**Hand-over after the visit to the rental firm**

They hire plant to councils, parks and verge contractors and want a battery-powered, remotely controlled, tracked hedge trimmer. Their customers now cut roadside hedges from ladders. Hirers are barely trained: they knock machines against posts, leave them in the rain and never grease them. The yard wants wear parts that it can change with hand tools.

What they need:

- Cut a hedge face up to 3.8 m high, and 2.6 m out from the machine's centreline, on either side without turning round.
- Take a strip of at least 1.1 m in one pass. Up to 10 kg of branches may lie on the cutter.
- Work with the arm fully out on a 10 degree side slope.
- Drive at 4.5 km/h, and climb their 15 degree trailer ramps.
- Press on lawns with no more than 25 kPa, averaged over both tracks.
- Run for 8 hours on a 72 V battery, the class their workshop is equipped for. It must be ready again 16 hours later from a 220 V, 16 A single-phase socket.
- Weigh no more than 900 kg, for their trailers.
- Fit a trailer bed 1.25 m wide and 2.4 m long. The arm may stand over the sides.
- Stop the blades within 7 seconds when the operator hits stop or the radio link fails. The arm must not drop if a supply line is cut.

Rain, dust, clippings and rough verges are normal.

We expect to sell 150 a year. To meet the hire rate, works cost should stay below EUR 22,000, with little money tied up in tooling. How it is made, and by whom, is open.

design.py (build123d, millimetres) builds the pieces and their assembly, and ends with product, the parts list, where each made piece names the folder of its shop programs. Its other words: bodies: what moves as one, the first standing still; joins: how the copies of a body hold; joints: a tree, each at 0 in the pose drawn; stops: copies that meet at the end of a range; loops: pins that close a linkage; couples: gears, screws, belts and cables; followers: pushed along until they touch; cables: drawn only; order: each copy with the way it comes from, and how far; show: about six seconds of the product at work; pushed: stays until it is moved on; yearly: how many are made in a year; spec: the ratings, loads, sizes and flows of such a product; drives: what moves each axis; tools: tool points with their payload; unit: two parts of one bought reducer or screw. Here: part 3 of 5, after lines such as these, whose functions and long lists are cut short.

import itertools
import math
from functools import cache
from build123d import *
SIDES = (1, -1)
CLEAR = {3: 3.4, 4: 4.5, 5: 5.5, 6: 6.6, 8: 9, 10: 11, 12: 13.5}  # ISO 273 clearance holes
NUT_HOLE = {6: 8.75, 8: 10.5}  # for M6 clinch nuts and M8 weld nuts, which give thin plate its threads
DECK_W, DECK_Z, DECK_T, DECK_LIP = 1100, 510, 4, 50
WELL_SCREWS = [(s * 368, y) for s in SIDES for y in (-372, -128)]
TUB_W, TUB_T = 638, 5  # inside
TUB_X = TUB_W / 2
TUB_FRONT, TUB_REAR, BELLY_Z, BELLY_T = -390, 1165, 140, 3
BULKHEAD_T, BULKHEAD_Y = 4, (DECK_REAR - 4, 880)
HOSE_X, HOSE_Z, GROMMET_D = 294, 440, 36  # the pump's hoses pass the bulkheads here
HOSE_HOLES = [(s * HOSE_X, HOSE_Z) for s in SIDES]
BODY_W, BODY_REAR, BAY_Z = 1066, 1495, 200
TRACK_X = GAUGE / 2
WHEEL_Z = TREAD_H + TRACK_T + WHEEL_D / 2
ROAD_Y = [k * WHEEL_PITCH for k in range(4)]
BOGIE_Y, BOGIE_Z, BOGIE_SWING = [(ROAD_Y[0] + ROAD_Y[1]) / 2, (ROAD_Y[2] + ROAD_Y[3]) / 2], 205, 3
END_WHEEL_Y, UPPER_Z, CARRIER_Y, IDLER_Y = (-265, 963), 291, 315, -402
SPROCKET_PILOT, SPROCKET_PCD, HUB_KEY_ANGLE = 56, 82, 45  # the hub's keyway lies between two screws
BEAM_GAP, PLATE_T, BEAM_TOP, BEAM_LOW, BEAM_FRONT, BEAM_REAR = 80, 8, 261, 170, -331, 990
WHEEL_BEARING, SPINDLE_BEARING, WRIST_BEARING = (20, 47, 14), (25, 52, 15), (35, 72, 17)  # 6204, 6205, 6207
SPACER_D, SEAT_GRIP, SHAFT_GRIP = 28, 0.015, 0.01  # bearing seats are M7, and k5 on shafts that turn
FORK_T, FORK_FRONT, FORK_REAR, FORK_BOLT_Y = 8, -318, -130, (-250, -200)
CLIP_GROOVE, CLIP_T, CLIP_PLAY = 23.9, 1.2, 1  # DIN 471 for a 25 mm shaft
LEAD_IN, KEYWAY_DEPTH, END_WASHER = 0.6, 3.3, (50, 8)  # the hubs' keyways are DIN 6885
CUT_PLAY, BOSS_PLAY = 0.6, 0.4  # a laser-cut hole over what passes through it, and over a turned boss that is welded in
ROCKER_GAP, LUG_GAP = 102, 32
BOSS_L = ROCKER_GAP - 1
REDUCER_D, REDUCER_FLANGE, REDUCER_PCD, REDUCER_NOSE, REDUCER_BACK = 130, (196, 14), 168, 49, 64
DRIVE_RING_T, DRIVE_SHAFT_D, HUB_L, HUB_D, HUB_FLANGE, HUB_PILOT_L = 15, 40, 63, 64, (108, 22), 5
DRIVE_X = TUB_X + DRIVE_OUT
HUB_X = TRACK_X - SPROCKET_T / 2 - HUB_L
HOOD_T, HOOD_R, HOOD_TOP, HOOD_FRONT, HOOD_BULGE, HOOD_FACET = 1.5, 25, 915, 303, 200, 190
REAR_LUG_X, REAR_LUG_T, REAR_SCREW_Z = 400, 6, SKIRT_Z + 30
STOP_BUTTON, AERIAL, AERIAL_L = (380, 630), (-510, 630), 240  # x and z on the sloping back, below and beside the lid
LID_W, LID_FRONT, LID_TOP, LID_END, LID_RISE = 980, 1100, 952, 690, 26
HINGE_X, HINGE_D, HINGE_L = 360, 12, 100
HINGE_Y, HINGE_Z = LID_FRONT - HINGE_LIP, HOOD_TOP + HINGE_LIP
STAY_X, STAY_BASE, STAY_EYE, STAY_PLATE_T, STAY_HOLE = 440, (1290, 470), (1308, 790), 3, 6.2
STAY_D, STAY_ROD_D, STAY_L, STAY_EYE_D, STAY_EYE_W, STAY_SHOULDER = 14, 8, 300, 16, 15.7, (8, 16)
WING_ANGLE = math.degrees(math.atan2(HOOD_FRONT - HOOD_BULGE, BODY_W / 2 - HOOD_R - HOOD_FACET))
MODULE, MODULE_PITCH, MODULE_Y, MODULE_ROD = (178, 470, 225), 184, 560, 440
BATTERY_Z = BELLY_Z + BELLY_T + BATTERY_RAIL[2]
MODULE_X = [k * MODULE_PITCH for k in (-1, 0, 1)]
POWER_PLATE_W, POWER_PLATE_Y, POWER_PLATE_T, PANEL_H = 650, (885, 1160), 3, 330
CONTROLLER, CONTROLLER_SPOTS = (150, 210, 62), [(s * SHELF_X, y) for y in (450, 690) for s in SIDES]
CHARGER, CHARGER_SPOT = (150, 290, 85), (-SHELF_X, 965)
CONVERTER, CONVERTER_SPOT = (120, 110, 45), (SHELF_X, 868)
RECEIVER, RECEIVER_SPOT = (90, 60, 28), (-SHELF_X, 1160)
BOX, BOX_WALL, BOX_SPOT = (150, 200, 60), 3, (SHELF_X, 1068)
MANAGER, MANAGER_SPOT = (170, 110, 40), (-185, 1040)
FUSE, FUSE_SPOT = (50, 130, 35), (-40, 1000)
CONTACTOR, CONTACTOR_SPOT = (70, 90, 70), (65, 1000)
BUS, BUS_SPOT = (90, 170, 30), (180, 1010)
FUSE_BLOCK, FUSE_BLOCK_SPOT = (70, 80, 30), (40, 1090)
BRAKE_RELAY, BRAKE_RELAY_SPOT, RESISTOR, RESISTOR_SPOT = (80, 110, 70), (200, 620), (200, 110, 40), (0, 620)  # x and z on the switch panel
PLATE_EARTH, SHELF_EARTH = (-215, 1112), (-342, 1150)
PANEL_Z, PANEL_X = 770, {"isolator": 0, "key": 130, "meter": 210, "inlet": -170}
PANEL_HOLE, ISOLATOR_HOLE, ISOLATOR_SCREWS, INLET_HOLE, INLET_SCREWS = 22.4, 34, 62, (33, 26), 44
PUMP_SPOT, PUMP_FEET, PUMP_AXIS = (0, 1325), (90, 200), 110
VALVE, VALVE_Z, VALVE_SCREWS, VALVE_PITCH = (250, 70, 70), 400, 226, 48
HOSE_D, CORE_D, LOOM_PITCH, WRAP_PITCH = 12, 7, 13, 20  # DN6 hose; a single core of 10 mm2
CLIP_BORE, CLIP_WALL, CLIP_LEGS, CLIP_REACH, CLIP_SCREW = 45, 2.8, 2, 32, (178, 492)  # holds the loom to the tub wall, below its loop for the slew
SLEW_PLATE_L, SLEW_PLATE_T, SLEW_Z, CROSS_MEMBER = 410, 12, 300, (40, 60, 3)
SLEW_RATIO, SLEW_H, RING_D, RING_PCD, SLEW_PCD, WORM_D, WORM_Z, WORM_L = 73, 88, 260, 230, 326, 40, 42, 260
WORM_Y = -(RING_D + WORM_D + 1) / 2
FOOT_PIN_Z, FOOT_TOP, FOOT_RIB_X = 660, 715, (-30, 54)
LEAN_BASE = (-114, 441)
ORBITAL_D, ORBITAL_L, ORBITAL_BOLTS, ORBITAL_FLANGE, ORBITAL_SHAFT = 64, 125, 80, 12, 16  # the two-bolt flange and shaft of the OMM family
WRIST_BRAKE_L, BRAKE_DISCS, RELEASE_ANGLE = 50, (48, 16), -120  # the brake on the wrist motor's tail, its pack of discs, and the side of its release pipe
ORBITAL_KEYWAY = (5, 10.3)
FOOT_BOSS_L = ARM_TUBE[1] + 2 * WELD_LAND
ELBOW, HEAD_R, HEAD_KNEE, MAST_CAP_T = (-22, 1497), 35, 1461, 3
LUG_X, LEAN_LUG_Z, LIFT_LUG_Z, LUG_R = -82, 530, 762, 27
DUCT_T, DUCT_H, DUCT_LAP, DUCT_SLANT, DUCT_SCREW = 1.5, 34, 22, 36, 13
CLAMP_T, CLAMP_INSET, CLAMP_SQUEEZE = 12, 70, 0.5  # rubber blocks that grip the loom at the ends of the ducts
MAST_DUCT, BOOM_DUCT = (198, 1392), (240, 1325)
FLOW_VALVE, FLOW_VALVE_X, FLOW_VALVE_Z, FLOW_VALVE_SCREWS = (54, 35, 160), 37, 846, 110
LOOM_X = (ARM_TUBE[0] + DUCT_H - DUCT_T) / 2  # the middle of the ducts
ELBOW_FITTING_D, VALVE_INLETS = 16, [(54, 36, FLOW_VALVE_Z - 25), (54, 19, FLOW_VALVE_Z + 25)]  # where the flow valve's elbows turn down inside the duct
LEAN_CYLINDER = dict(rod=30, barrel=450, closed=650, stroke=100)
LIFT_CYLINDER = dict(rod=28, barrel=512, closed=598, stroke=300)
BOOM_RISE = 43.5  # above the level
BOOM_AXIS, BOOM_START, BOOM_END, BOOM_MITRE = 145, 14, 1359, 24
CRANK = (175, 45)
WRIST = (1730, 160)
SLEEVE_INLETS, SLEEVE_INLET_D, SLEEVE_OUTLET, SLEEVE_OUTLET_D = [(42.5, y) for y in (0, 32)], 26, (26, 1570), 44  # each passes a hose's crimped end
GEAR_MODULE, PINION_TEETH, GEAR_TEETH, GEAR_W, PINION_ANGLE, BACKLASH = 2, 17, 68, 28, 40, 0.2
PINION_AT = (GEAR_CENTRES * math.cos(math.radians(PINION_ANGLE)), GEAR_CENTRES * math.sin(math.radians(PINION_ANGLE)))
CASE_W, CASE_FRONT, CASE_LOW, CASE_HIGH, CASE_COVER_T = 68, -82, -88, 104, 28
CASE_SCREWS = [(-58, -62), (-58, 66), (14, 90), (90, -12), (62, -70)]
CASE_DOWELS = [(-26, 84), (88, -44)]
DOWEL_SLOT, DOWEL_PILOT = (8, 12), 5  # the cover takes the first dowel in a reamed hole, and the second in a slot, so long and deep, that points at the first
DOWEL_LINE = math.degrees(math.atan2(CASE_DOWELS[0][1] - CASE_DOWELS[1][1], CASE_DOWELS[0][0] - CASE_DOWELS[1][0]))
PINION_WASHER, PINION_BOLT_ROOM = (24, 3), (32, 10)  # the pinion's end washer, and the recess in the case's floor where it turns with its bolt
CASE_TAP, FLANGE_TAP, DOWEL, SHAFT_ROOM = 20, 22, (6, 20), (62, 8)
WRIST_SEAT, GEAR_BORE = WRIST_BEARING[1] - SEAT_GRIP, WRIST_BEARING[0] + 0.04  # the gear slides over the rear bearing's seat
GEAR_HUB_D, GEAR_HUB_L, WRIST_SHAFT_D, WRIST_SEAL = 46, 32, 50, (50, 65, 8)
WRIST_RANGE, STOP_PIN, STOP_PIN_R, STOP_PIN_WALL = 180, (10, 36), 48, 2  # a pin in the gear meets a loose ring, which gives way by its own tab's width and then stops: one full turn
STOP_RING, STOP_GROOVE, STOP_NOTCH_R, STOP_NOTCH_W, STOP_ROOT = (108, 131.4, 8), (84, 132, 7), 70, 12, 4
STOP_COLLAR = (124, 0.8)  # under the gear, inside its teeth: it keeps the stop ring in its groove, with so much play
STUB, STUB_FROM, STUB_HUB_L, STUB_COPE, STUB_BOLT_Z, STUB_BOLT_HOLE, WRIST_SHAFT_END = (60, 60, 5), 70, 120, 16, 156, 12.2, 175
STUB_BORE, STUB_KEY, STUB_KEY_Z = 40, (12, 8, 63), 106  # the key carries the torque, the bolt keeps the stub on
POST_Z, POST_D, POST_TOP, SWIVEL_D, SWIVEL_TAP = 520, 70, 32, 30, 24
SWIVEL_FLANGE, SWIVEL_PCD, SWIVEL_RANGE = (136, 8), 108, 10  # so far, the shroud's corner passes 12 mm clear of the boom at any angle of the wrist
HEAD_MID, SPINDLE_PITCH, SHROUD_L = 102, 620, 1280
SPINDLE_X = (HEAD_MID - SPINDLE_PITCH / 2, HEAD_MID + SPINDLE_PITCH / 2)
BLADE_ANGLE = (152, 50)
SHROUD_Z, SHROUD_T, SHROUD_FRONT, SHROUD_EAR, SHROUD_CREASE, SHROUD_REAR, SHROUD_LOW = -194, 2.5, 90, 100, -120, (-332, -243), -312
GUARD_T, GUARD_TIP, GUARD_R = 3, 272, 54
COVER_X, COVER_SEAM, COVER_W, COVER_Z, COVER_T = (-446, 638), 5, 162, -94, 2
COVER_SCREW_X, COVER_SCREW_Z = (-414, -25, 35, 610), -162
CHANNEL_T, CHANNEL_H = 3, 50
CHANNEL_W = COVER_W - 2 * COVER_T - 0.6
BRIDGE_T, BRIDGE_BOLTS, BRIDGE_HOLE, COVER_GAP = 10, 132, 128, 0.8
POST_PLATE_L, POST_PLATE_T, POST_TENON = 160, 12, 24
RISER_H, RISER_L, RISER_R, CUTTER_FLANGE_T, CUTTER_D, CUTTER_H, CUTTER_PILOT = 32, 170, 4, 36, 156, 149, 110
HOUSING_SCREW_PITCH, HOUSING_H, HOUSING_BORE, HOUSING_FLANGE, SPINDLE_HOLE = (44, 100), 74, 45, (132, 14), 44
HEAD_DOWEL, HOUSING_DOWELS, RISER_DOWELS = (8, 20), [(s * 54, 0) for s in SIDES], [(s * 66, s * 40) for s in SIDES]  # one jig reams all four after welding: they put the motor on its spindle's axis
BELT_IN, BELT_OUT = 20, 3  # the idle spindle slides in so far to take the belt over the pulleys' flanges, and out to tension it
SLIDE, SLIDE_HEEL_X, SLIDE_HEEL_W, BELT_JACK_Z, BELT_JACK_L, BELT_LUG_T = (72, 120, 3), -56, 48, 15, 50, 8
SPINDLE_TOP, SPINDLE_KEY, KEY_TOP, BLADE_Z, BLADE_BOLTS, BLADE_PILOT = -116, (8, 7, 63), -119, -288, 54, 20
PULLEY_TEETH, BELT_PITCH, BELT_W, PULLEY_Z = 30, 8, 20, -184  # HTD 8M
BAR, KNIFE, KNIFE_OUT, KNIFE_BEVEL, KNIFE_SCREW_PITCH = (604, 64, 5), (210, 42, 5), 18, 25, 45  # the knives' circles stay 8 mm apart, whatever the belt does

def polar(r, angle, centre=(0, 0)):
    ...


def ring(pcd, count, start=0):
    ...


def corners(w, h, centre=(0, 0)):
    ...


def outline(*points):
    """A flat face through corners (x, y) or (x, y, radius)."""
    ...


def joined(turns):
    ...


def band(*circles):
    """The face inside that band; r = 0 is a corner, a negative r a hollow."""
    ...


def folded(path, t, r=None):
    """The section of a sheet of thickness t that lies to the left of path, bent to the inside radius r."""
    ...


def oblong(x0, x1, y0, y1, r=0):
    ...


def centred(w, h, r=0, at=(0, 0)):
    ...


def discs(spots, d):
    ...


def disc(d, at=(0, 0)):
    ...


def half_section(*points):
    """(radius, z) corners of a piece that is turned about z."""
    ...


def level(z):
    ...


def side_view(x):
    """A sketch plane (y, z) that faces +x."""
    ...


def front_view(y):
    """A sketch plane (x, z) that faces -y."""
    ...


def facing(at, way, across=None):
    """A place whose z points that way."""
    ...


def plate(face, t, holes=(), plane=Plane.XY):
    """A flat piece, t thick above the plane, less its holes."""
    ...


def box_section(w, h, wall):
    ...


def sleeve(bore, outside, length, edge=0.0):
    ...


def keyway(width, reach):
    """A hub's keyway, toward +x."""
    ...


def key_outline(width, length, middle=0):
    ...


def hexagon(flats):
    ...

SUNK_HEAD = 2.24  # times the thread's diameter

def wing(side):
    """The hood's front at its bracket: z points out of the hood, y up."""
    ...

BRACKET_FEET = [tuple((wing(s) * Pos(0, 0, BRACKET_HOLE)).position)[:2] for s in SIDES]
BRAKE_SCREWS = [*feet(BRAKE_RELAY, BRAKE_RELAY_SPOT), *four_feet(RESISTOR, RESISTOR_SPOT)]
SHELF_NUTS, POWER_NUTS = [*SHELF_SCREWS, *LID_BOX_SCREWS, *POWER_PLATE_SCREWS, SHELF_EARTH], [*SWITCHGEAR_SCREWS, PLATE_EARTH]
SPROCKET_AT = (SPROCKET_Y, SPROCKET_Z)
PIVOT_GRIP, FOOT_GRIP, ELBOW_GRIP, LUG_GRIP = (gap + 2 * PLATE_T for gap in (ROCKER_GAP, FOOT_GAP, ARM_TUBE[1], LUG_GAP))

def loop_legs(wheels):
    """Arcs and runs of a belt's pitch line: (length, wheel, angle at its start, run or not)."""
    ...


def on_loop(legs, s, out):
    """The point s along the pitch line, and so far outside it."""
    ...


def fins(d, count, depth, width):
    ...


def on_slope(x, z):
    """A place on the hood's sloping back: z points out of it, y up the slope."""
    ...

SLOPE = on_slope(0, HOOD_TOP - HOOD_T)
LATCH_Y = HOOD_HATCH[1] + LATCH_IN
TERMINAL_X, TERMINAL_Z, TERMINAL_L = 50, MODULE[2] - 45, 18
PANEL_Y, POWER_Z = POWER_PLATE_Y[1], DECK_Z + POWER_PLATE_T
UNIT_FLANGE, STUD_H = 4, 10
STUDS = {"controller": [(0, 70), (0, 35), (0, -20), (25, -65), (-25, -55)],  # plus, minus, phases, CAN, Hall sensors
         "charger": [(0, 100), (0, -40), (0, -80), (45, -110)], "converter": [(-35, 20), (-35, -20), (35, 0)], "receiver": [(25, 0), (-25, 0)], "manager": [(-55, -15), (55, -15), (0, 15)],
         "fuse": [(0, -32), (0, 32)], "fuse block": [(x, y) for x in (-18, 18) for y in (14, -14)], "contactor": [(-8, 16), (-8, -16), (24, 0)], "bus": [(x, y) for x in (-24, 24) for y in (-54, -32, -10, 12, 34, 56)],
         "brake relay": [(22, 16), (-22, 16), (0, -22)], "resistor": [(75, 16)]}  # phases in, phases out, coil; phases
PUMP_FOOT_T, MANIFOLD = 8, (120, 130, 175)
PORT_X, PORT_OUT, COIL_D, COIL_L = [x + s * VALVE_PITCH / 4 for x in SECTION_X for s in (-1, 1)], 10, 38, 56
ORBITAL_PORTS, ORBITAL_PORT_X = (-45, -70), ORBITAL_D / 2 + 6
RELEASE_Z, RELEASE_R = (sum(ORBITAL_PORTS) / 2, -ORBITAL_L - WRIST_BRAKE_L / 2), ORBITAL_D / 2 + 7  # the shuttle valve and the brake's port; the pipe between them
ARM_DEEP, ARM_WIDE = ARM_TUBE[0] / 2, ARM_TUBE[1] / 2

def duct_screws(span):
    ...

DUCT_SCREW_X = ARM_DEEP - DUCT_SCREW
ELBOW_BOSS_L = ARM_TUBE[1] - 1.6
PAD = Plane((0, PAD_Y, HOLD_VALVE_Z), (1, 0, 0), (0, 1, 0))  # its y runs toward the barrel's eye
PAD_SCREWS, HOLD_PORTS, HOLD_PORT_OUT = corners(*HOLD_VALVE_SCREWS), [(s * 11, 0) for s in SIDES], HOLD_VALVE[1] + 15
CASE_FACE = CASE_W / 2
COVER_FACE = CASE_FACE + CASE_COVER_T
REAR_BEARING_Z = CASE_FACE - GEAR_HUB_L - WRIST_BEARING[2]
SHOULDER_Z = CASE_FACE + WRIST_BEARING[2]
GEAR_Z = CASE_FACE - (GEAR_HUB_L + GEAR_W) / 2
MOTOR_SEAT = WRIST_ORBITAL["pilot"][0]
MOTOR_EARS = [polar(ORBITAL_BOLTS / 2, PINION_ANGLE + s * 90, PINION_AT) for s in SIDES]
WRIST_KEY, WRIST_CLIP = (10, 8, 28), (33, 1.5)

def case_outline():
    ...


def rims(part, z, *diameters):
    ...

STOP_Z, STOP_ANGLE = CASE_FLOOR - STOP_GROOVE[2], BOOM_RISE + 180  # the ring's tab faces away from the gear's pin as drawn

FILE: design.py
def make_gearcase_cover():  # the case is packed with grease, and the joint face gets liquid sealant
    with BuildPart() as cover:
        extrude(level(CASE_FACE) * case_outline(), CASE_COVER_T)
        extrude(level(CASE_FACE) * disc(WRIST_SEAT), WRIST_BEARING[2] + 0.2, mode=Mode.SUBTRACT)
        for hole in (disc(WRIST_SEAL[1]), disc(MOTOR_SEAT, PINION_AT), discs(CASE_SCREWS, CLEAR[8]), discs(MOTOR_EARS, 8), disc(DOWEL[0], CASE_DOWELS[0]), disc(DOWEL_PILOT, CASE_DOWELS[1])):
            extrude(level(CASE_FACE) * hole, CASE_COVER_T, mode=Mode.SUBTRACT)
        with BuildSketch(level(CASE_FACE)), Locations(CASE_DOWELS[1]):
            SlotOverall(DOWEL_SLOT[0], DOWEL[0], rotation=DOWEL_LINE)
        extrude(amount=DOWEL_SLOT[1], mode=Mode.SUBTRACT)
        chamfer(rims(cover, CASE_FACE, WRIST_SEAT) + rims(cover, COVER_FACE, WRIST_SEAL[1], MOTOR_SEAT), LEAD_IN)
    return cover.part


def gear_outline(teeth):
    """Involute teeth of 20 degrees, with one on +x."""
    pitch = GEAR_MODULE * teeth / 2
    base, root, tip = pitch * math.cos(math.radians(20)), pitch - 1.25 * GEAR_MODULE, pitch + GEAR_MODULE
    involute = lambda r: math.sqrt(max(r * r / base**2 - 1, 0)) - math.acos(min(base / r, 1))
    half = lambda r: math.degrees(math.pi / (2 * teeth) - BACKLASH / (4 * pitch) + involute(pitch) - involute(r))
    low, turns = max(base, root + 0.4), []
    for k in range(teeth):
        spot = lambda r, s: Vector(polar(r, k * 360 / teeth + s * half(r)))
        for s, radii in ((-1, (low, (low + tip) / 2, tip)), (1, (tip, (low + tip) / 2, low))):
            foot = (spot(root, s), None, spot(root, s))
            turns += [foot, tuple(spot(r, s) for r in radii)][::-s]
    return joined(turns)


def make_wrist_gear():
    with BuildPart() as gear:
        extrude(level((GEAR_HUB_L - GEAR_W) / 2) * gear_outline(GEAR_TEETH), GEAR_W)
        extrude(disc(GEAR_HUB_D), GEAR_HUB_L)
        add(up(STOP_COLLAR[1]) * sleeve(STOP_RING[0], STOP_COLLAR[0], 3))
        for cut in (disc(GEAR_BORE), keyway(WRIST_KEY[0], WRIST_BEARING[0] / 2 + KEYWAY_DEPTH), disc(STOP_PIN[0], (STOP_PIN_R, 0))):
            extrude(cut, GEAR_HUB_L, mode=Mode.SUBTRACT)
    return gear.part


PINION_W = GEAR_W + 2
PINION_SEAT = COVER_FACE - GEAR_Z - (GEAR_W + PINION_W) / 2  # from the motor's flange


def make_wrist_pinion():
    """It slides onto the motor's keyed shaft, so that no press force goes through the motor's bearings."""
    return plate(gear_outline(PINION_TEETH), PINION_W, [disc(ORBITAL_SHAFT), keyway(*ORBITAL_KEYWAY)])


def make_pinion_washer():  # clamps the pinion against the shaft's shoulder
    return plate(disc(PINION_WASHER[0]), PINION_WASHER[1], [disc(CLEAR[6])])


def make_wrist_shaft():
    seat, r, end, groove, clip = (WRIST_BEARING[0] + SHAFT_GRIP) / 2, WRIST_SHAFT_D / 2 - 0.04, STUB_BORE / 2 - 0.04, WRIST_CLIP[0] / 2, REAR_BEARING_Z - WRIST_CLIP[1] - 0.1
    with BuildPart() as shaft:
        revolve(half_section((0, clip - 4), (seat - 1, clip - 4), (seat, clip - 3), (seat, clip), (groove, clip), (groove, REAR_BEARING_Z), (seat, REAR_BEARING_Z), (seat, SHOULDER_Z), (22.5, SHOULDER_Z), (22.5, SHOULDER_Z + 0.5),
                             (r, SHOULDER_Z + 2), (r, STUB_FROM - 2), (r - 1, STUB_FROM), (end + 0.8, STUB_FROM), (end, STUB_FROM + 0.8), (end, WRIST_SHAFT_END - 2), (end - 2, WRIST_SHAFT_END), (0, WRIST_SHAFT_END)), Axis.Z)
        extrude(side_view(WRIST_BEARING[0] / 2 - 5) * key_outline(WRIST_KEY[0], WRIST_KEY[2], CASE_FACE - GEAR_HUB_L / 2), 6, mode=Mode.SUBTRACT)
        extrude(side_view(STUB_BORE / 2 - 5) * key_outline(STUB_KEY[0], STUB_KEY[2], STUB_KEY_Z), 6, mode=Mode.SUBTRACT)
        extrude(Plane.XZ * disc(STUB_BOLT_HOLE, (0, STUB_BOLT_Z)), r + 1, both=True, mode=Mode.SUBTRACT)
    return shaft.part


STUB_SEAM = STUB_FROM + STUB_HUB_L


def make_stub_hub():
    """The stub's inner end: solid bar of the tube's outline, bored to slide on the wrist shaft. The tube is butt welded to it, and the seam ground flush."""
    with BuildPart() as hub:
        extrude(level(STUB_FROM) * centred(*STUB[:2], 1.5 * STUB[2]), STUB_HUB_L)
        extrude(level(STUB_FROM) * disc(STUB_BORE), STUB_HUB_L, mode=Mode.SUBTRACT)
        chamfer(rims(hub, STUB_FROM, STUB_BORE), 1)
        extrude(level(STUB_FROM) * keyway(STUB_KEY[0], STUB_BORE / 2 + KEYWAY_DEPTH), STUB_HUB_L, mode=Mode.SUBTRACT)
        extrude(Plane.XZ * disc(STUB_BOLT_HOLE, (0, STUB_BOLT_Z)), STUB[0], both=True, mode=Mode.SUBTRACT)
    return hub.part


def make_stub():
    """Along z from the arm's plane; x is the head's z. Its end is coped to the post."""
    with BuildPart() as stub:
        extrude(level(STUB_SEAM) * box_section(*STUB), POST_Z - STUB_SEAM - STUB_COPE)
        extrude(side_view(0) * disc(POST_D, (0, POST_Z)), STUB[0], both=True, mode=Mode.SUBTRACT)
    return stub.part


POST_PLATE_Z = COVER_Z + POST_PLATE_T
POST_FOOT = POST_PLATE_Z + SWIVEL_FLANGE[1]


def make_post():
    return sleeve(SWIVEL_D, POST_D, POST_TOP - POST_FOOT, 1)


def make_swivel_flange():
    """Four bolts in arc slots clamp the head's swivel, and end it."""
    end = SWIVEL_RANGE - math.degrees((CLEAR[10] - 10) / SWIVEL_PCD)
    with BuildPart() as flange:
        with BuildSketch():
            Circle(SWIVEL_FLANGE[0] / 2)
            Circle(SWIVEL_D / 2 + 0.5, mode=Mode.SUBTRACT)
            for k in range(4):
                SlotArc(Edge.make_circle(SWIVEL_PCD / 2, start_angle=90 * k + 45 - end, end_angle=90 * k + 45 + end), CLEAR[10], mode=Mode.SUBTRACT)
        extrude(amount=SWIVEL_FLANGE[1])
    return flange.part


# ================================================================ Head
SHROUD_X = (HEAD_MID - SHROUD_L / 2, HEAD_MID + SHROUD_L / 2)
UNDER_SHROUD = SHROUD_Z - SHROUD_T
BRIDGE_Z, BRIDGE_X = COVER_Z - BRIDGE_T, (SPINDLE_X[0] - RISER_L / 2, POST_PLATE_L / 2)
BRIDGE_SPOTS = corners(BRIDGE_BOLTS, BRIDGE_BOLTS)
SWIVEL_SCREWS, HOUSING_BOLTS = ring(SWIVEL_PCD, 4, 45), corners(*HOUSING_SCREW_PITCH)
CHANNEL_FLOOR, BELT_LUG_X = SHROUD_Z + CHANNEL_T, SLIDE_HEEL_X - BELT_IN - 6


def make_post_plate():
    return plate(centred(POST_PLATE_L, COVER_W, 10), POST_PLATE_T, [discs(BRIDGE_SPOTS, CLEAR[10]), discs(SWIVEL_SCREWS, 10), disc(POST_TENON + CUT_PLAY)])


def make_swivel_pin():
    r, top = SWIVEL_D / 2 - 0.04, POST_TOP - POST_PLATE_Z + 0.1
    end, tenon = top - SWIVEL_TAP, POST_TENON / 2
    with BuildPart() as part:
        revolve(half_section((0, 3 - POST_PLATE_T), (tenon - 0.5, 3 - POST_PLATE_T), (tenon, 3.5 - POST_PLATE_T), (tenon, 0), (r, 0), (r, top - 1), (r - 1, top), (6, top), (6, end), (5.1, end), (5.1, end - 6), (0, end - 9)), Axis.Z)
    return part.part


def spindle_holes():
    """The driven spindle is dowelled; the idle spindle's holes are slots."""
    driven, idle = SPINDLE_X
    return [disc(SPINDLE_HOLE, (driven, 0)), *[discs([(driven + x, y) for x, y in spots], d) for spots, d in ((HOUSING_BOLTS, CLEAR[8]), (HOUSING_DOWELS, HEAD_DOWEL[0]))],
            *[oblong(idle + x - BELT_IN - d / 2, idle + x + BELT_OUT + d / 2, y - d / 2, y + d / 2, d / 2) for (x, y), d in (((0, 0), SPINDLE_HOLE), *[(p, CLEAR[8]) for p in HOUSING_BOLTS])]]


def make_shroud():
    (left, right), ear = SHROUD_X, SHROUD_FRONT + SHROUD_EAR
    with BuildPart() as shroud:
        extrude(side_view(left) * folded([(ear, SHROUD_Z), (SHROUD_CREASE, SHROUD_Z), SHROUD_REAR, (SHROUD_REAR[0], SHROUD_LOW)], SHROUD_T), SHROUD_L)
        mouth = outline((left + 16, ear), (left + 16 + SHROUD_EAR, SHROUD_FRONT, 10), (right - 16 - SHROUD_EAR, SHROUD_FRONT, 10), (right - 16, ear))
        for cut in (mouth, *spindle_holes()):
            extrude(level(SHROUD_Z) * cut, -SHROUD_T, mode=Mode.SUBTRACT)
    return shroud.part


def make_end_guard():
    y, z = SHROUD_REAR
    edge = outline((GUARD_TIP, SHROUD_Z, GUARD_R), (SHROUD_CREASE, SHROUD_Z, 5), (y, z, 5), (y, SHROUD_LOW - 2, 8), (GUARD_TIP, SHROUD_Z - 2 * GUARD_R, GUARD_R - 2))
    return plate(edge, GUARD_T, plane=side_view(-GUARD_T / 2))


def make_head_channel():  # the head's backbone, with two ears that carry the bridge
    y, top, (left, right) = CHANNEL_W / 2, SHROUD_Z + CHANNEL_H, (COVER_X[0] + 6, COVER_X[1] - 6)
    ears = outline((BRIDGE_X[0] - 40, top), (BRIDGE_X[1] + 40, top), (BRIDGE_X[1], BRIDGE_Z), (BRIDGE_X[0], BRIDGE_Z))
    with BuildPart() as channel:
        extrude(side_view(left) * folded([(-y, top), (-y, SHROUD_Z), (y, SHROUD_Z), (y, top)], CHANNEL_T), right - left)
        for s in SIDES:
            extrude(front_view(s * (y - CHANNEL_T / 2)) * ears, CHANNEL_T / 2, both=True)
        for cut in spindle_holes():
            extrude(level(SHROUD_Z) * cut, CHANNEL_T, mode=Mode.SUBTRACT)
        extrude(Plane.XZ * discs([(x, COVER_SCREW_Z) for x in COVER_SCREW_X], NUT_HOLE[6]), y, both=True, mode=Mode.SUBTRACT)
    return channel.part


def make_bridge():  # it carries the motor and the post, flush with the belt covers
    seats = [(x, 0) for x in (SPINDLE_X[0], 0)]
    return plate(oblong(*BRIDGE_X, -COVER_W / 2, COVER_W / 2), BRIDGE_T, [discs(seats, BRIDGE_HOLE), discs([p for seat in seats for p in corners(BRIDGE_BOLTS, BRIDGE_BOLTS, seat)], 10),
                                                                              discs([(SPINDLE_X[0] + x, y) for x, y in RISER_DOWELS], HEAD_DOWEL[0])])


def make_belt_slide():  # it lies under the idle housing's screws; the belt's jack screw pushes its heel
    length, w, t = SLIDE
    with BuildPart() as slide:
        extrude(centred(length, w, 6), t)
        extrude(Plane.XZ * folded([(SLIDE_HEEL_X, BELT_JACK_Z + 10), (SLIDE_HEEL_X, 0), (0, 0)], t), SLIDE_HEEL_W / 2, both=True)
        for hole in (disc(SPINDLE_HOLE), discs(HOUSING_BOLTS, CLEAR[8])):
            extrude(hole, t, mode=Mode.SUBTRACT)
    return slide.part


def make_belt_lug():  # it stands in the channel between the belt's runs
    y, h = SLIDE_HEEL_W / 2 - 4, BELT_JACK_Z + 13
    return plate(outline((-y, 0), (y, 0), (y, h, 8), (-y, h, 8)), BELT_LUG_T, [disc(8, (0, BELT_JACK_Z))], side_view(-BELT_LUG_T))


def belt_cover(end, way):
    """From the seam under the post to its closed end, which lies that way along x. Its sides pass under the bridge, so that it slides off."""
    y, low, seam, bend = COVER_W / 2, SHROUD_Z + 2, COVER_SEAM + way * COVER_GAP / 2, 2 * COVER_T
    with BuildPart() as cover:
        extrude(side_view(seam) * folded([(y, low), (y, COVER_Z), (-y, COVER_Z), (-y, low)], COVER_T), end - way * (bend + 1) - seam)
        extrude(Plane.XZ * folded([(end, low), (end, COVER_Z), (end - way * 20, COVER_Z)][::way], COVER_T), y - bend - 1, both=True)
        for cut in (discs([(x, COVER_SCREW_Z) for x in COVER_SCREW_X], CLEAR[6]), oblong(BRIDGE_X[0] - COVER_GAP, BRIDGE_X[1] + COVER_GAP, BRIDGE_Z - COVER_GAP, COVER_Z)):
            extrude(Plane.XZ * cut, y, both=True, mode=Mode.SUBTRACT)
    return cover.part


def make_long_cover():
    return belt_cover(COVER_X[1], 1)


def make_short_cover():
    return belt_cover(COVER_X[0], -1)

def make_motor_riser():
    return plate(centred(RISER_L, COVER_W, RISER_R), RISER_H, [disc(CUTTER_PILOT), discs(BRIDGE_SPOTS, CLEAR[10]), discs(RISER_DOWELS, HEAD_DOWEL[0])])


CUTTER_Z, CUTTER_SHAFT = COVER_Z + RISER_H, (24, 46)


def make_cutter_stator():
    """z = 0 is the flange's face."""
    r = CUTTER_D / 2
    with BuildPart() as motor:
        revolve(half_section((0, -3), (CUTTER_PILOT / 2 - 0.03, -3), (CUTTER_PILOT / 2 - 0.03, 0), (r, 0), (r, CUTTER_H - 8), (r - 3, CUTTER_H - 8), (r - 3, CUTTER_H, 3), (12, CUTTER_H), (10, CUTTER_H + 2), (0, CUTTER_H + 2)), Axis.Z)
        extrude(level(CUTTER_FLANGE_T) * fins(CUTTER_D, 32, 8, 8), CUTTER_H - CUTTER_FLANGE_T - 8, mode=Mode.SUBTRACT)
        extrude(centred(COVER_W, COVER_W, 6), CUTTER_FLANGE_T)
        extrude(level(CUTTER_H - 60) * oblong(-26, 26, -r - 10, 14 - r, 4), 40)  # cable outlet
        extrude(level(20) * disc(85), CUTTER_H - 45, mode=Mode.SUBTRACT)
        extrude(level(-3) * disc(CUTTER_SHAFT[0] + 0.04), CUTTER_H - 5, mode=Mode.SUBTRACT)
        extrude(discs(BRIDGE_SPOTS, CLEAR[10]), CUTTER_FLANGE_T, mode=Mode.SUBTRACT)
    return motor.part


def make_cutter_rotor():  # with its 8 x 7 key
    with BuildPart() as rotor:
        extrude(level(-CUTTER_SHAFT[1]) * disc(CUTTER_SHAFT[0] - 0.02), CUTTER_SHAFT[1] + CUTTER_H - 9)
        extrude(level(20.1) * disc(84), CUTTER_H - 45.2)
        extrude(level(2 - CUTTER_SHAFT[1]) * keyway(7.98, 15), 26)
    return rotor.part


HOUSING_LOW = UNDER_SHROUD - HOUSING_H
PULLEY_R, PULLEY_H, PULLEY_SCREW_Z = PULLEY_TEETH * BELT_PITCH / (2 * math.pi), 38, 32


def make_spindle_housing():
    """z = 0 is its face under the shroud."""
    seat, deep, (flange, t), r = (SPINDLE_BEARING[1] - SEAT_GRIP) / 2, SPINDLE_BEARING[2], HOUSING_FLANGE, 38
    with BuildPart() as housing:
        revolve(half_section((seat + 0.5, 0), (flange / 2, 0), (flange / 2, 1 - t), (flange / 2 - 1, -t), (r + 6, -t), (r, -t - 6), (r, 2 - HOUSING_H), (r - 2, -HOUSING_H), (seat + 0.5, -HOUSING_H), (seat, 0.5 - HOUSING_H),
                             (seat, deep - HOUSING_H), (HOUSING_BORE / 2, deep - HOUSING_H), (HOUSING_BORE / 2, -deep), (seat, -deep), (seat, -0.5)), Axis.Z)
        for holes in (discs(HOUSING_BOLTS, 8), discs(HOUSING_DOWELS, HEAD_DOWEL[0])):
            extrude(holes, -t, mode=Mode.SUBTRACT)
    return housing.part


BLADE_SPOTS, SPINDLE_FLANGE_D, SPINDLE_FLANGE_T = [(s * BLADE_BOLTS / 2, 0) for s in SIDES], 76, 13


def make_spindle():
    r, groove, clip, pilot, top = (SPINDLE_BEARING[0] + SHAFT_GRIP) / 2, CLIP_GROOVE / 2, UNDER_SHROUD + CLIP_T + 0.1, BLADE_PILOT / 2 - 0.03, BLADE_Z + SPINDLE_FLANGE_T
    rim, end = SPINDLE_FLANGE_D / 2, SPINDLE_BEARING[0] / 2 - 0.01
    with BuildPart() as spindle:
        revolve(half_section((0, BLADE_Z - 4), (pilot - 0.5, BLADE_Z - 4), (pilot, BLADE_Z - 3.5), (pilot, BLADE_Z), (rim, BLADE_Z), (rim, top - 1), (rim - 1, top), (16, top), (16, HOUSING_LOW), (r, HOUSING_LOW),
                             (r, UNDER_SHROUD), (groove, UNDER_SHROUD), (groove, clip), (r, clip), (r, clip + 4), (end, clip + 6), (end, SPINDLE_TOP - 1), (end - 1, SPINDLE_TOP), (0, SPINDLE_TOP)), Axis.Z)
        extrude(side_view(SPINDLE_BEARING[0] / 2 - 4) * key_outline(SPINDLE_KEY[0], SPINDLE_KEY[2], KEY_TOP - SPINDLE_KEY[2] / 2), 5, mode=Mode.SUBTRACT)
        extrude(level(BLADE_Z) * discs(BLADE_SPOTS, 10), SPINDLE_FLANGE_T, mode=Mode.SUBTRACT)
    return spindle.part


SET_SCREW_PLANE = Plane((0, 0, PULLEY_SCREW_Z), (0, 1, 0), (1, 0, 0))
SET_SCREW_TIP = SPINDLE_BEARING[0] / 2 + 3


def make_pulley():
    land = PULLEY_R - 0.7
    with BuildPart() as pulley:
        extrude(disc(2 * land), BELT_W + 6)
        extrude(discs(ring(2 * land - 1.6, PULLEY_TEETH), 5.6), BELT_W + 6, mode=Mode.SUBTRACT)
        for z in (0, BELT_W + 4):
            extrude(level(z) * disc(2 * PULLEY_R + 7), 2)
        extrude(disc(52), PULLEY_H)
        for cut in (disc(SPINDLE_BEARING[0]), keyway(SPINDLE_KEY[0], SPINDLE_BEARING[0] / 2 + KEYWAY_DEPTH)):
            extrude(cut, PULLEY_H, mode=Mode.SUBTRACT)
        extrude(SET_SCREW_PLANE * disc(6), 27, mode=Mode.SUBTRACT)
    return pulley.part


def make_set_screw():  # ISO 4026 M6 x 10
    with BuildPart() as screw:
        extrude(disc(6), -10)
        extrude(hexagon(3), -3.5, mode=Mode.SUBTRACT)
    return screw.part


BELT_TEETH = PULLEY_TEETH + 2 * SPINDLE_PITCH // BELT_PITCH


def make_belt():
    pulleys = [(x, 0, PULLEY_R) for x in SPINDLE_X]
    legs, first = loop_legs(pulleys), math.radians(BLADE_ANGLE[0] - 90) * PULLEY_R
    with BuildPart() as belt:
        extrude(band(*[(x, y, r + 1.6) for x, y, r in pulleys]), BELT_W)
        extrude(band(*[(x, y, r - 0.7) for x, y, r in pulleys]), BELT_W, mode=Mode.SUBTRACT)
        extrude(discs([on_loop(legs, first + k * BELT_PITCH, -1.5) for k in range(BELT_TEETH)], 5.2), BELT_W)
    return belt.part


COUPLING_Z = PULLEY_Z + PULLEY_H


def make_coupling():
    lower, upper = SPINDLE_TOP - COUPLING_Z + 0.5, CUTTER_Z - CUTTER_SHAFT[1] - COUPLING_Z - 0.5
    with BuildPart() as coupling:
        extrude(disc(55), 68)
        for cut in (disc(SPINDLE_BEARING[0]), keyway(8, SPINDLE_BEARING[0] / 2 + KEYWAY_DEPTH)):
            extrude(cut, lower, mode=Mode.SUBTRACT)
        for cut in (disc(CUTTER_SHAFT[0]), keyway(8, 15.3)):
            extrude(level(upper) * cut, 40, mode=Mode.SUBTRACT)
    return coupling.part


CUT_Z = BLADE_Z - BAR[2] - KNIFE[2]
KNIFE_AT = ((BAR[0] - KNIFE[0]) / 2, BAR[1] / 2 + KNIFE_OUT - KNIFE[1] / 2)
KNIFE_HOLES = [((k - 2) * KNIFE_SCREW_PITCH, 11 - KNIFE[1] / 2) for k in range(5)]
KNIFE_SCREWS = [(s * (KNIFE_AT[0] + x), s * (KNIFE_AT[1] + y)) for s in SIDES for x, y in KNIFE_HOLES]


def make_blade_bar():
    return plate(centred(*BAR[:2], 3), BAR[2], [disc(BLADE_PILOT), discs(BLADE_SPOTS, CLEAR[10]), discs(KNIFE_SCREWS, CLEAR[6])])


def make_knife():
    """z = 0, with the edge and the sunk heads, is the rotor's outer face: bar and nuts run behind the cut."""
    length, w, t = KNIFE
    with BuildPart() as knife:
        extrude(side_view(0) * outline((-w / 2, 0), (w / 2, 0), (w / 2 - t / math.tan(math.radians(KNIFE_BEVEL)), t), (-w / 2, t)), length / 2, both=True)
        with Locations(*[Pos(*spot) * Rot(180, 0, 0) for spot in KNIFE_HOLES]):
            CounterSinkHole(CLEAR[6] / 2, SUNK_HEAD * 6 / 2, counter_sink_angle=90)
    return knife.part


# ================================================================ Where things stand
X, Y, Z = (1, 0, 0), (0, 1, 0), (0, 0, 1)
FRONT, DOWN = (0, -1, 0), (0, 0, -1)
HERE, FLIP = Location(), Rot(180, 0, 0)


def up(z):
    return Pos(0, 0, z)


def at(frame, spots, z=0):
    return [frame * Pos(*p, z) for p in spots]


def point(frame, *p):
    return [round(v, 3) for v in (frame * Pos(*p)).position]


def way(frame, *d):
    return [round(v, 5) for v in (frame * Pos(*d)).position - frame.position]


def outboard(side, x, y, z):
    return facing((side * x, y, z), (side, 0, 0))


def on_track(x, y, z):
    """On both sides of the machine, so far outboard of the track's middle."""
    return [Pos(s * (TRACK_X + x), y, z) for s in SIDES]


ROAD_WHEELS = [outboard(s, TRACK_X, y, WHEEL_Z) for s in SIDES for y in ROAD_Y]
GUIDE_SPOTS = [(END_WHEEL_Y[0], WHEEL_Z), (END_WHEEL_Y[1], WHEEL_Z), (CARRIER_Y, UPPER_Z), (IDLER_Y, UPPER_Z)]
GUIDE_WHEELS = [outboard(s, TRACK_X, *spot) for s in SIDES for spot in GUIDE_SPOTS]
WHEELS = ROAD_WHEELS + GUIDE_WHEELS
NUT_FACES = [ROCKER_GAP / 2 + PLATE_T] * 8 + ([BEAM_GAP / 2 + PLATE_T] * 3 + [BEAM_GAP / 2 + FORK_T]) * 2
BOGIES = [outboard(s, TRACK_X, y, BOGIE_Z) for s in SIDES for y in BOGIE_Y]
DRIVES = [outboard(s, DRIVE_X, *SPROCKET_AT) for s in SIDES]
TRACK_MOTORS = [drive * up(-REDUCER_BACK) for drive in DRIVES]
HUBS, KEYED = [drive * up(HUB_X - DRIVE_X) for drive in DRIVES], Rot(0, 0, HUB_KEY_ANGLE)
FORK_BOLTS = [Pos(s * TRACK_X, y, BEAM_TOP + FORK_T) for s in SIDES for y in FORK_BOLT_Y]
BRACKETS = [Pos(wing(s).position) * Rot(0, 0, 180 + s * WING_ANGLE) for s in SIDES]
HINGES, LID_HINGES = ([facing((s * HINGE_X, HINGE_Y, HINGE_Z), (-s, 0, 0), lip) for s in SIDES] for lip in (DOWN, Y))
SHELF, POWER, PUMP, CONTROL = up(DECK_Z), up(POWER_Z), Pos(*PUMP_SPOT, BAY_Z + DECK_T), Pos(*BOX_SPOT, DECK_Z)
PANEL = {name: facing((x, PANEL_Y, PANEL_Z), Y) for name, x in PANEL_X.items()}
STOP, AERIAL_MOUNT, LATCH = on_slope(*STOP_BUTTON).location, on_slope(*AERIAL).location, SLOPE.location * Pos(0, LATCH_Y, LID_RISE)
OUT_OF_BACK = way(STOP, 0, 0, 1)
RELAY_MOUNT, RESISTOR_MOUNT, *BRAKE_BOLTS = (facing((x, PANEL_Y, z), Y) for x, z in (BRAKE_RELAY_SPOT, RESISTOR_SPOT, *BRAKE_SCREWS))
VALVES = facing((0, BULKHEAD_Y[0], VALVE_Z), FRONT)
EARTHS = [POWER * Pos(*PLATE_EARTH), SHELF * Pos(*SHELF_EARTH) * Rot(0, 0, -90)]
PANEL_SCREWS = [PANEL[name] * Pos(s * span / 2, 0) for name, span in (("isolator", ISOLATOR_SCREWS), ("inlet", INLET_SCREWS)) for s in SIDES]
REAR_BOLTS = [facing((s * REAR_LUG_X, BODY_REAR, REAR_SCREW_Z), Y) for s in SIDES]
VALVE_BOLTS = at(VALVES, [(s * VALVE_SCREWS / 2, 0) for s in SIDES])
STAY_PINS = [facing((STAY_X, *spot), (-1, 0, 0)) for spot in (STAY_BASE, STAY_EYE)]
STAY = Pos(STAY_X - STAY_SHOULDER[1] / 2, *STAY_BASE) * Rot(-math.degrees(math.atan2(*(b - a for a, b in zip(STAY_BASE, STAY_EYE)))), 0, 0)
LOOM_CLIP = facing((TUB_X, *CLIP_SCREW), (-1, 0, 0), Z)
WALL_GROMMETS = [facing((x, y, z), Y) for y in (*BULKHEAD_Y, TUB_REAR) for x, z in HOSE_HOLES]
MODULES = [Pos(x, MODULE_Y, BATTERY_Z + layer * MODULE[2]) for layer in (0, 1) for x in MODULE_X]

SLEW, MAST = up(SLEW_Z), up(FOOT_PIN_Z)
SLEW_MOTOR = SLEW * facing((WORM_L / 2, WORM_Y, WORM_Z), (-1, 0, 0), Z)
BOOM = MAST * Pos(ELBOW[0], 0, ELBOW[1]) * Rot(0, BOOM_RISE - 90, 0)
BOOM_TUBE, BOOM_TIP = BOOM * Pos(BOOM_AXIS, 0, 0), BOOM * Pos(WRIST[1], 0, 0)
CASE = BOOM_TIP * facing((0, 0, WRIST[0]), FRONT, DOWN)
WRIST_MOTOR = CASE * facing((*PINION_AT, COVER_FACE), DOWN, (*polar(1, PINION_ANGLE), 0))
OUTPUT = facing(CASE.position, FRONT)
STOP_RING_PLACE = CASE * up(STOP_Z) * Rot(0, 0, STOP_ANGLE)
MESH = (PINION_ANGLE - BOOM_RISE + 180 / GEAR_TEETH) * GEAR_TEETH / PINION_TEETH  # puts a tooth of the pinion into a gap of the gear
PINION_SHAFT = WRIST_MOTOR * Rot(0, 0, 180 - MESH)
HEAD = facing(point(OUTPUT, 0, 0, POST_Z), X, Z)
HOUSINGS = [HEAD * Pos(x, 0, 0) for x in SPINDLE_X]
SPINDLES = [housing * Rot(0, 0, angle) for housing, angle in zip(HOUSINGS, BLADE_ANGLE)]
CUTTER = HOUSINGS[0] * up(CUTTER_Z)
COVER_BOLTS = [HEAD * facing((x, 0, COVER_SCREW_Z), (0, s, 0)) for s in SIDES for x in COVER_SCREW_X]
END_WASHERS = [*[hub * up(HUB_L + HUB_PILOT_L) for hub in HUBS], HEAD * up(POST_TOP + 0.1)]
KNIFE_BOLTS, BLADE_BOLT_PLACES = ([place for spindle in SPINDLES for place in at(spindle, spots, z)] for spots, z in ((KNIFE_SCREWS, CUT_Z), (BLADE_SPOTS, BLADE_Z - BAR[2])))
HOUSING_SCREWS = [place for housing, t in zip(HOUSINGS, (0, SLIDE[2])) for place in at(housing, HOUSING_BOLTS, CHANNEL_FLOOR + t)]
HEAD_DOWELS = [*at(HOUSINGS[0], HOUSING_DOWELS, CHANNEL_FLOOR - HEAD_DOWEL[1]), *at(HOUSINGS[0], RISER_DOWELS, BRIDGE_Z + 1)]
BELT_JACK = HOUSINGS[1] * facing((SLIDE_HEEL_X, 0, CHANNEL_FLOOR + BELT_JACK_Z), (-1, 0, 0))
CLAMPS = [MAST * up(MAST_DUCT[1] - CLAMP_INSET - CLAMP_T), BOOM_TUBE * up(BOOM_DUCT[0] + CLAMP_INSET), BOOM_TUBE * up(BOOM_DUCT[1] - CLAMP_INSET - CLAMP_T)]

PIVOTS = {"foot": point(MAST, 0, 0, 0), "elbow": point(BOOM, 0, 0, 0), "crank": point(BOOM, CRANK[1], 0, CRANK[0]),
          "lean base": [LEAN_BASE[0], 0, LEAN_BASE[1]], "lean eye": point(MAST, LUG_X, 0, LEAN_LUG_Z), "lift base": point(MAST, LUG_X, 0, LIFT_LUG_Z)}
ACROSS = {name: facing(p, FRONT) for name, p in PIVOTS.items()}


def between(base, eye):
    """Places of a cylinder's barrel and rod, and its length from pin to pin."""
    (x0, _, z0), (x1, _, z1) = PIVOTS[base], PIVOTS[eye]
    barrel, length = Pos(x0, 0, z0) * Rot(0, math.degrees(math.atan2(x1 - x0, z1 - z0)), 0), math.hypot(x1 - x0, z1 - z0)
    return barrel, barrel * up(length), length


LEAN_BARREL, LEAN_ROD, LEAN_LENGTH = between("lean base", "lean eye")
LIFT_BARREL, LIFT_ROD, LIFT_LENGTH = between("lift base", "crank")
HOLD_VALVES = [barrel * PAD.location for barrel in (LEAN_BARREL, LIFT_BARREL)]


def swing(pivot, base, eye, cylinder):
    """How far a joint's angle opens from the pose as drawn, with its cylinder run in and run out."""
    a, b, drawn = (math.dist(PIVOTS[p], PIVOTS[q]) for p, q in ((pivot, base), (pivot, eye), (base, eye)))
    angle = lambda length: math.degrees(math.acos((a * a + b * b - length**2) / (2 * a * b)))
    return [math.trunc(100 * (angle(cylinder["closed"] + out) - angle(drawn))) / 100 for out in (0, cylinder["stroke"])]


LEAN_RANGE = [-angle for angle in swing("foot", "lean base", "lean eye", LEAN_CYLINDER)[::-1]]
ELBOW_RANGE = swing("elbow", "lift base", "crank", LIFT_CYLINDER)
BOSSES = [*[(place, BOSS_L) for place in BOGIES], (ACROSS["foot"], FOOT_BOSS_L), (ACROSS["elbow"], ELBOW_BOSS_L)]
PINS = [*[(place, PIVOT_GRIP) for place in BOGIES], (ACROSS["foot"], FOOT_GRIP), (ACROSS["elbow"], ELBOW_GRIP), *[(ACROSS[name], LUG_GRIP) for name in ("lean base", "lean eye", "lift base")]]
PIN_HEADS = [place * up(grip / 2) for place, grip in PINS]


def both_ends(place, z):
    """Two places that face away from each other, z from the middle."""
    return [place * up(z), place * FLIP * up(z)]


def under(places, t):
    """The places of nuts on the far side of a plate."""
    return [place * FLIP * up(t) for place in places]


CLINCH_NUTS = {"Tub wall-1": under([LOOM_CLIP], TUB_T), "Deck-1": under(at(SHELF, WELL_SCREWS), DECK_T), "Shelf-1": under(at(SHELF, SHELF_NUTS), DECK_T), "Power plate-1": under([*at(POWER, POWER_NUTS), *BRAKE_BOLTS], POWER_PLATE_T),
               "Head channel-1": under(COVER_BOLTS, CHANNEL_T - CHANNEL_W / 2)}
WELD_NUTS = {"Deck-1": under(at(SHELF, BRACKET_FEET), DECK_T), "Bulkhead-1": under(VALVE_BOLTS, BULKHEAD_T),
             **{f"Rear lug-{k}": under([bolt], HOOD_T + REAR_LUG_T) for k, bolt in enumerate(REAR_BOLTS, 1)}}


def duct_screw_places(frame, span):
    return [frame * facing((DUCT_SCREW_X, s * (ARM_WIDE + DUCT_T), z), (0, s, 0)) for s in SIDES for z in duct_screws(span)]


# ================================================================ Hoses and cables
def stations(run, r):
    """(body, point, heading) along a run of corners, each rounded to r. A name in the run says which body carries the corners after it."""
    body, corners_ = "chassis", []
    for item in run:
        if isinstance(item, str):
            body = item
        else:
            corners_.append((body, Vector(*item)))
    legs = [b - a for (_, a), (_, b) in zip(corners_, corners_[1:])]
    cuts = [0, *[r * max(math.tan(math.radians(a.get_angle(b)) / 2), 0.4) for a, b in zip(legs, legs[1:])], 0]
    fits = [min(1, leg.length / max(a + b, 1)) for leg, a, b in zip(legs, cuts, cuts[1:])]
    cuts = [cut * min(fits[max(k - 1, 0):k + 1]) for k, cut in enumerate(cuts)]
    found = []
    for k, leg in enumerate(legs):
        heading = leg.normalized()
        ends = [(corners_[k][0], corners_[k][1] + heading * cuts[k], heading), (corners_[k + 1][0], corners_[k + 1][1] - heading * cuts[k + 1], heading)]
        found += ends if leg.length - cuts[k] - cuts[k + 1] > 3 else [ends[k > 0]]
    return found


def cable(d, finish, *parts):
    """Each part is a run of corners, or stations that are already laid."""
    laid = [station for part in parts for station in (part if isinstance(part[0], tuple) and isinstance(part[0][0], str) else stations(part, 3.4 * d))]
    return {"d": d, "finish": finish, "through": [[body, [round(v, 1) for v in p], [round(v, 4) for v in heading]] for body, p, heading in laid]}


def strand(loom, u, v):
    """One line of a loom: u to the rear and v outward of its middle, as it lies in the ducts."""
    across, line = Vector(Y), []
    for (body, p, heading), (_, _, last) in zip(loom[::-1], [loom[-1], *loom[::-1]]):
        if last.cross(heading).length > 1e-6:
            across = across.rotate(Axis((0, 0, 0), last.cross(heading)), last.get_angle(heading))
        line.append((body, p + (across * u + across.cross(heading) * v) * LOOM_PITCH, heading))
    return line[::-1]


def stud(kind, spot, k, z=DECK_Z):
    size = {"controller": CONTROLLER, "charger": CHARGER, "converter": CONVERTER, "receiver": RECEIVER, "manager": MANAGER, "fuse": FUSE, "fuse block": FUSE_BLOCK, "contactor": CONTACTOR, "bus": BUS}[kind]
    return spot[0] + STUDS[kind][k][0], spot[1] + STUDS[kind][k][1], z + size[2] + STUD_H


def raised(p, z):
    return p[0], p[1], z


def shifted(p, x=0, y=0, z=0):
    return p[0] + x, p[1] + y, p[2] + z


def over(a, z, *rest):
    """Up from a to that height, across, and down to the last point."""
    return [a, *[raised(p, z) for p in (a, *rest)], rest[-1]]


HOSE, RED_LEAD, BLACK_LEAD, PHASES, SIGNAL, ZINC_PIPE = "black rubber", "red rubber", "black rubber", "black rubber", "dark grey rubber", "zinc steel"
MAIN_D, FEED_D, PHASE_D, SIGNAL_D, THIN_D = 12, 9, 15, 6, 5  # 35 and 16 mm2; 3 x 6 mm2; multicore; two cores

# The arm's loom: out of the well, in a loop for the slew, up the foot and the mast, round the elbow and along the boom
LOOM = stations([(190, 228, 468), (294, 228, 468), (294, 120, 452), (292, 122, 678), (196, 114, 678), "foot", (112, 120, 545), (172, 114, 432), (184, 0, 432), (128, 0, 505), (100, 0, 720), "mast", (LOOM_X, 0, 890),
                 (LOOM_X, 0, 2045), (215, 0, 2072), (288, 0, 2180), "boom", (218, 0, 2325), (70, 0, 2420), point(BOOM_TUBE, LOOM_X, 0, 250), point(BOOM_TUBE, LOOM_X, 0, BOOM_DUCT[1] - 60)], 52)
IN_MAST = sum(p.Z < FOOT_PIN_Z + FLOW_VALVE_Z - 100 for _, p, _ in LOOM)
PHASE_COIL, HALL_COIL = (108, 2.5), (135, 1.5)  # radius, turns
COIL, COIL_W = Plane((-1085, -150, 3012), (*polar(1, 28), 0), (*polar(1, -62), 0)), 40


def spiral_wrap(first, last, u, wide, deep):
    """Wound round the loom between two of its stations."""
    middle, rear = strand(LOOM, u, 0)[first:last + 1], strand(LOOM, u + 1, 0)[first:last + 1]
    laid = []
    for (body, a, ta), (_, b, tb), (_, a1, _), (_, b1, _) in zip(middle, middle[1:], rear, rear[1:]):
        leg = Edge.make_spline([a, b], [ta, tb])
        count = max(round(4 * leg.length / WRAP_PITCH), 1)
        for n in range(count):
            heading, f = leg % (n / count), n / count
            out = ((a1 - a) * (1 - f) + (b1 - b) * f).cross(heading).normalized()
            across = heading.cross(out)
            (c, s), (dc, ds) = (polar(1, 90 * len(laid) + turn) for turn in (0, 90))
            laid.append((body, leg @ f + across * c * wide + out * s * deep, (across * dc * wide + out * ds * deep + heading * WRAP_PITCH / (2 * math.pi)).normalized()))
    return cable(8, "#26282a plastic", laid)


def valve_port(k, way_up=1):
    return PORT_X[k], BULKHEAD_Y[0] - VALVE[1] - PORT_OUT, VALVE_Z + 12 * way_up


def into_loom(k, line):
    """From a work port over to where its line of the loom begins."""
    port, (_, start, _) = valve_port(k), line[0]
    return [port, (port[0], start.Y, start.Z), (port[0] + 50, start.Y, start.Z)]


def lift_hose(k):
    line, (x, y, z) = strand(LOOM, 1, 0.5 - k), VALVE_INLETS[k]
    return cable(HOSE_D, HOSE, into_loom(6 + k, line), line[:IN_MAST], [("mast", Vector(point(MAST, x, y, z - drop)), Vector(Z)) for drop in (250, ELBOW_FITTING_D / 2)])


def wrist_hose(k):
    line, port, (x, y), outlet = strand(LOOM, 0, k - 0.5), ORBITAL_PORTS[1 - k], SLEEVE_INLETS[k], SLEEVE_OUTLET[0] + (k - 0.5) * LOOM_PITCH
    return cable(HOSE_D, HOSE, into_loom(4 + k, line), line,
                 ["boom", *[point(BOOM_TIP, *p) for p in ((x, y, BOOM_END - 10), (x, y, BOOM_END + 50), (outlet, 20, SLEEVE_OUTLET[1] - 80), (outlet, 20, SLEEVE_OUTLET[1]), (outlet, -62, SLEEVE_OUTLET[1]))],
                  point(WRIST_MOTOR, ORBITAL_PORT_X + 52, 0, port), point(WRIST_MOTOR, ORBITAL_PORT_X, 0, port)])


def release_pipe():
    """From the wrist motor's shuttle valve to its brake."""
    return cable(6, ZINC_PIPE, ["boom", *[point(WRIST_MOTOR, *polar(RELEASE_R, RELEASE_ANGLE), z - s * 7) for z, s in zip(RELEASE_Z, SIDES)]])


def coil_station(radius, angle, along):
    heading = polar(1, -angle - 90)
    return "boom", COIL.from_local_coords((*polar(radius, -angle), along)), COIL.x_dir * heading[0] + COIL.y_dir * heading[1]


def cutter_lead(k):
    """Three cores and the Hall cable, side by side from their controller through the loom; a coil under the wrist lets the head turn."""
    row, column, hall = k // 2, k % 2, k == 3
    y, v, (radius, turns) = -HOSE_D / 2 - (column + 0.5) * CORE_D, row - 0.5, HALL_COIL if hall else PHASE_COIL
    line, x, (dx, dy) = strand(LOOM, y / LOOM_PITCH, v), LOOM_X + v * LOOM_PITCH, polar(0 if hall else 4.2, 120 * k)
    start, lane, high, (_, first, _) = shifted(stud("controller", CONTROLLER_SPOTS[0], 4 if hall else 2), dx, dy), 262 + 14 * row, 640 - 20 * row - 8 * column, line[0]
    steps, drop = round(4 * turns), 120 + 14 * row + 28 * column
    coil = [coil_station(radius + dx + 8 * math.sin(n), 90 * n, dy + COIL_W * n / steps) for n in range(steps + 1)]
    outlet = point(CUTTER, 18 - 12 * k, -CUTTER_D / 2 - 10, CUTTER_H - 40)
    return cable(SIGNAL_D if hall else CORE_D, PHASES, [start, raised(start, high), (330, lane, high), (drop, lane - 20, high), (drop, first.Y, first.Z), (drop + 25, first.Y, first.Z)], line,
                 ["boom", *[point(BOOM_TUBE, x, *p) for p in ((y, BOOM_DUCT[1] - 40), (y, BOOM_DUCT[1] + 19 - CORE_D * column), (-92, BOOM_DUCT[1] + 19 - CORE_D * column))],
                  *[(x_ + dx + 14 * hall, y_ + dy + 8 * hall, z) for x_, y_, z in ((-968, -100, 3168), (-985, -100, 3100))]], coil,
                 ["head", shifted(outlet, -25, 125, -115), shifted(outlet, 0, 55), outlet])


def coil_plug(d, finish, coil, n):
    """The head unplugs here, after so many quarter turns of its coil."""
    radius, turns = coil
    body, middle, heading = coil_station(radius + 8 * math.sin(n), 90 * n, COIL_W * n / round(4 * turns))
    return cable(d, finish, [(body, middle + heading * s * 1.3 * d, heading) for s in (-1, 1)])


CONDUIT, CONDUIT_D, CONDUIT_TURN = stations([(-262, -25, 410), (-250, 7, 560), (-208, 120, 545)], 100), 32, -20  # both lean hoses arch out of the well in it, side by side


def lean_hose(k):
    """It hangs in a loop in the well, which the slew takes up."""
    aside = Vector(polar((0.5 - k) * LOOM_PITCH, CONDUIT_TURN))
    line, port, z, out = [(body, p + aside, heading) for body, p, heading in CONDUIT], valve_port(k), 462 + LOOM_PITCH * k, HOLD_PORT_OUT + ELBOW_FITTING_D / 2
    (_, start, rising), (_, end, leaving) = line[0], line[-1]
    return cable(HOSE_D, HOSE, [port, raised(port, z), (start.X, port[1], z), (start.X, port[1], 345), tuple(start - rising * 66), tuple(start)], line[1:-1],
                 [tuple(end), tuple(end + leaving * (55 + LOOM_PITCH * k)), "lean barrel", point(HOLD_VALVES[0], *HOLD_PORTS[1 - k], out + 80 + LOOM_PITCH * k), point(HOLD_VALVES[0], *HOLD_PORTS[1 - k], out)])


def slew_hose(k):
    port, end, z, x = valve_port(2 + k, -1), point(SLEW_MOTOR, ORBITAL_PORT_X, 0, ORBITAL_PORTS[k]), 330 + LOOM_PITCH * k, 280 + LOOM_PITCH * k
    return cable(HOSE_D, HOSE, [port, raised(port, z), (x, port[1], z), (x, 60, z), (x, -30, 440 - LOOM_PITCH * k), raised(end, 440 - LOOM_PITCH * k), end])


def pump_hose(s):
    """Pressure on the left, return on the right."""
    start, x, end = point(PUMP, s * 30, -30, MANIFOLD[2]), s * HOSE_X, (s * VALVE[0] / 2, BULKHEAD_Y[0] - VALVE[1] / 2 - 12, VALVE_Z)
    return cable(14, HOSE, [start, raised(start, HOSE_Z), (x, start[1], HOSE_Z), (x, end[1] - 4, HOSE_Z), (s * 190, end[1], VALVE_Z), end])


def ram_hose(k):
    """From the flow valve, in a loop behind the mast, to the lift cylinder's holding valve."""
    x, y, port = FLOW_VALVE_X + 14 - 22 * k, ARM_WIDE + FLOW_VALVE[1] / 2, HOLD_PORTS[1 - k][0]
    run_ = ["mast", *[point(MAST, *p) for p in ((x, y, FLOW_VALVE_Z + FLOW_VALVE[2] / 2), (x + 19, y + 14, 1150 - 10 * k), (-5, y + 22, 1290 - 24 * k))],
            "lift barrel", point(HOLD_VALVES[1], port, -200, HOLD_PORT_OUT), point(HOLD_VALVES[1], port, -ELBOW_FITTING_D / 2, HOLD_PORT_OUT)]
    return cable(HOSE_D, HOSE, stations(run_, 60))


def terminal(k, s, z=TERMINAL_Z):
    return point(MODULES[k], s * TERMINAL_X, MODULE[1] / 2 + TERMINAL_L * bool(s), z)


def link(d, finish, a, b):
    return cable(d, finish, [a, shifted(a, y=3.5 * d), shifted(b, y=3.5 * d), b])
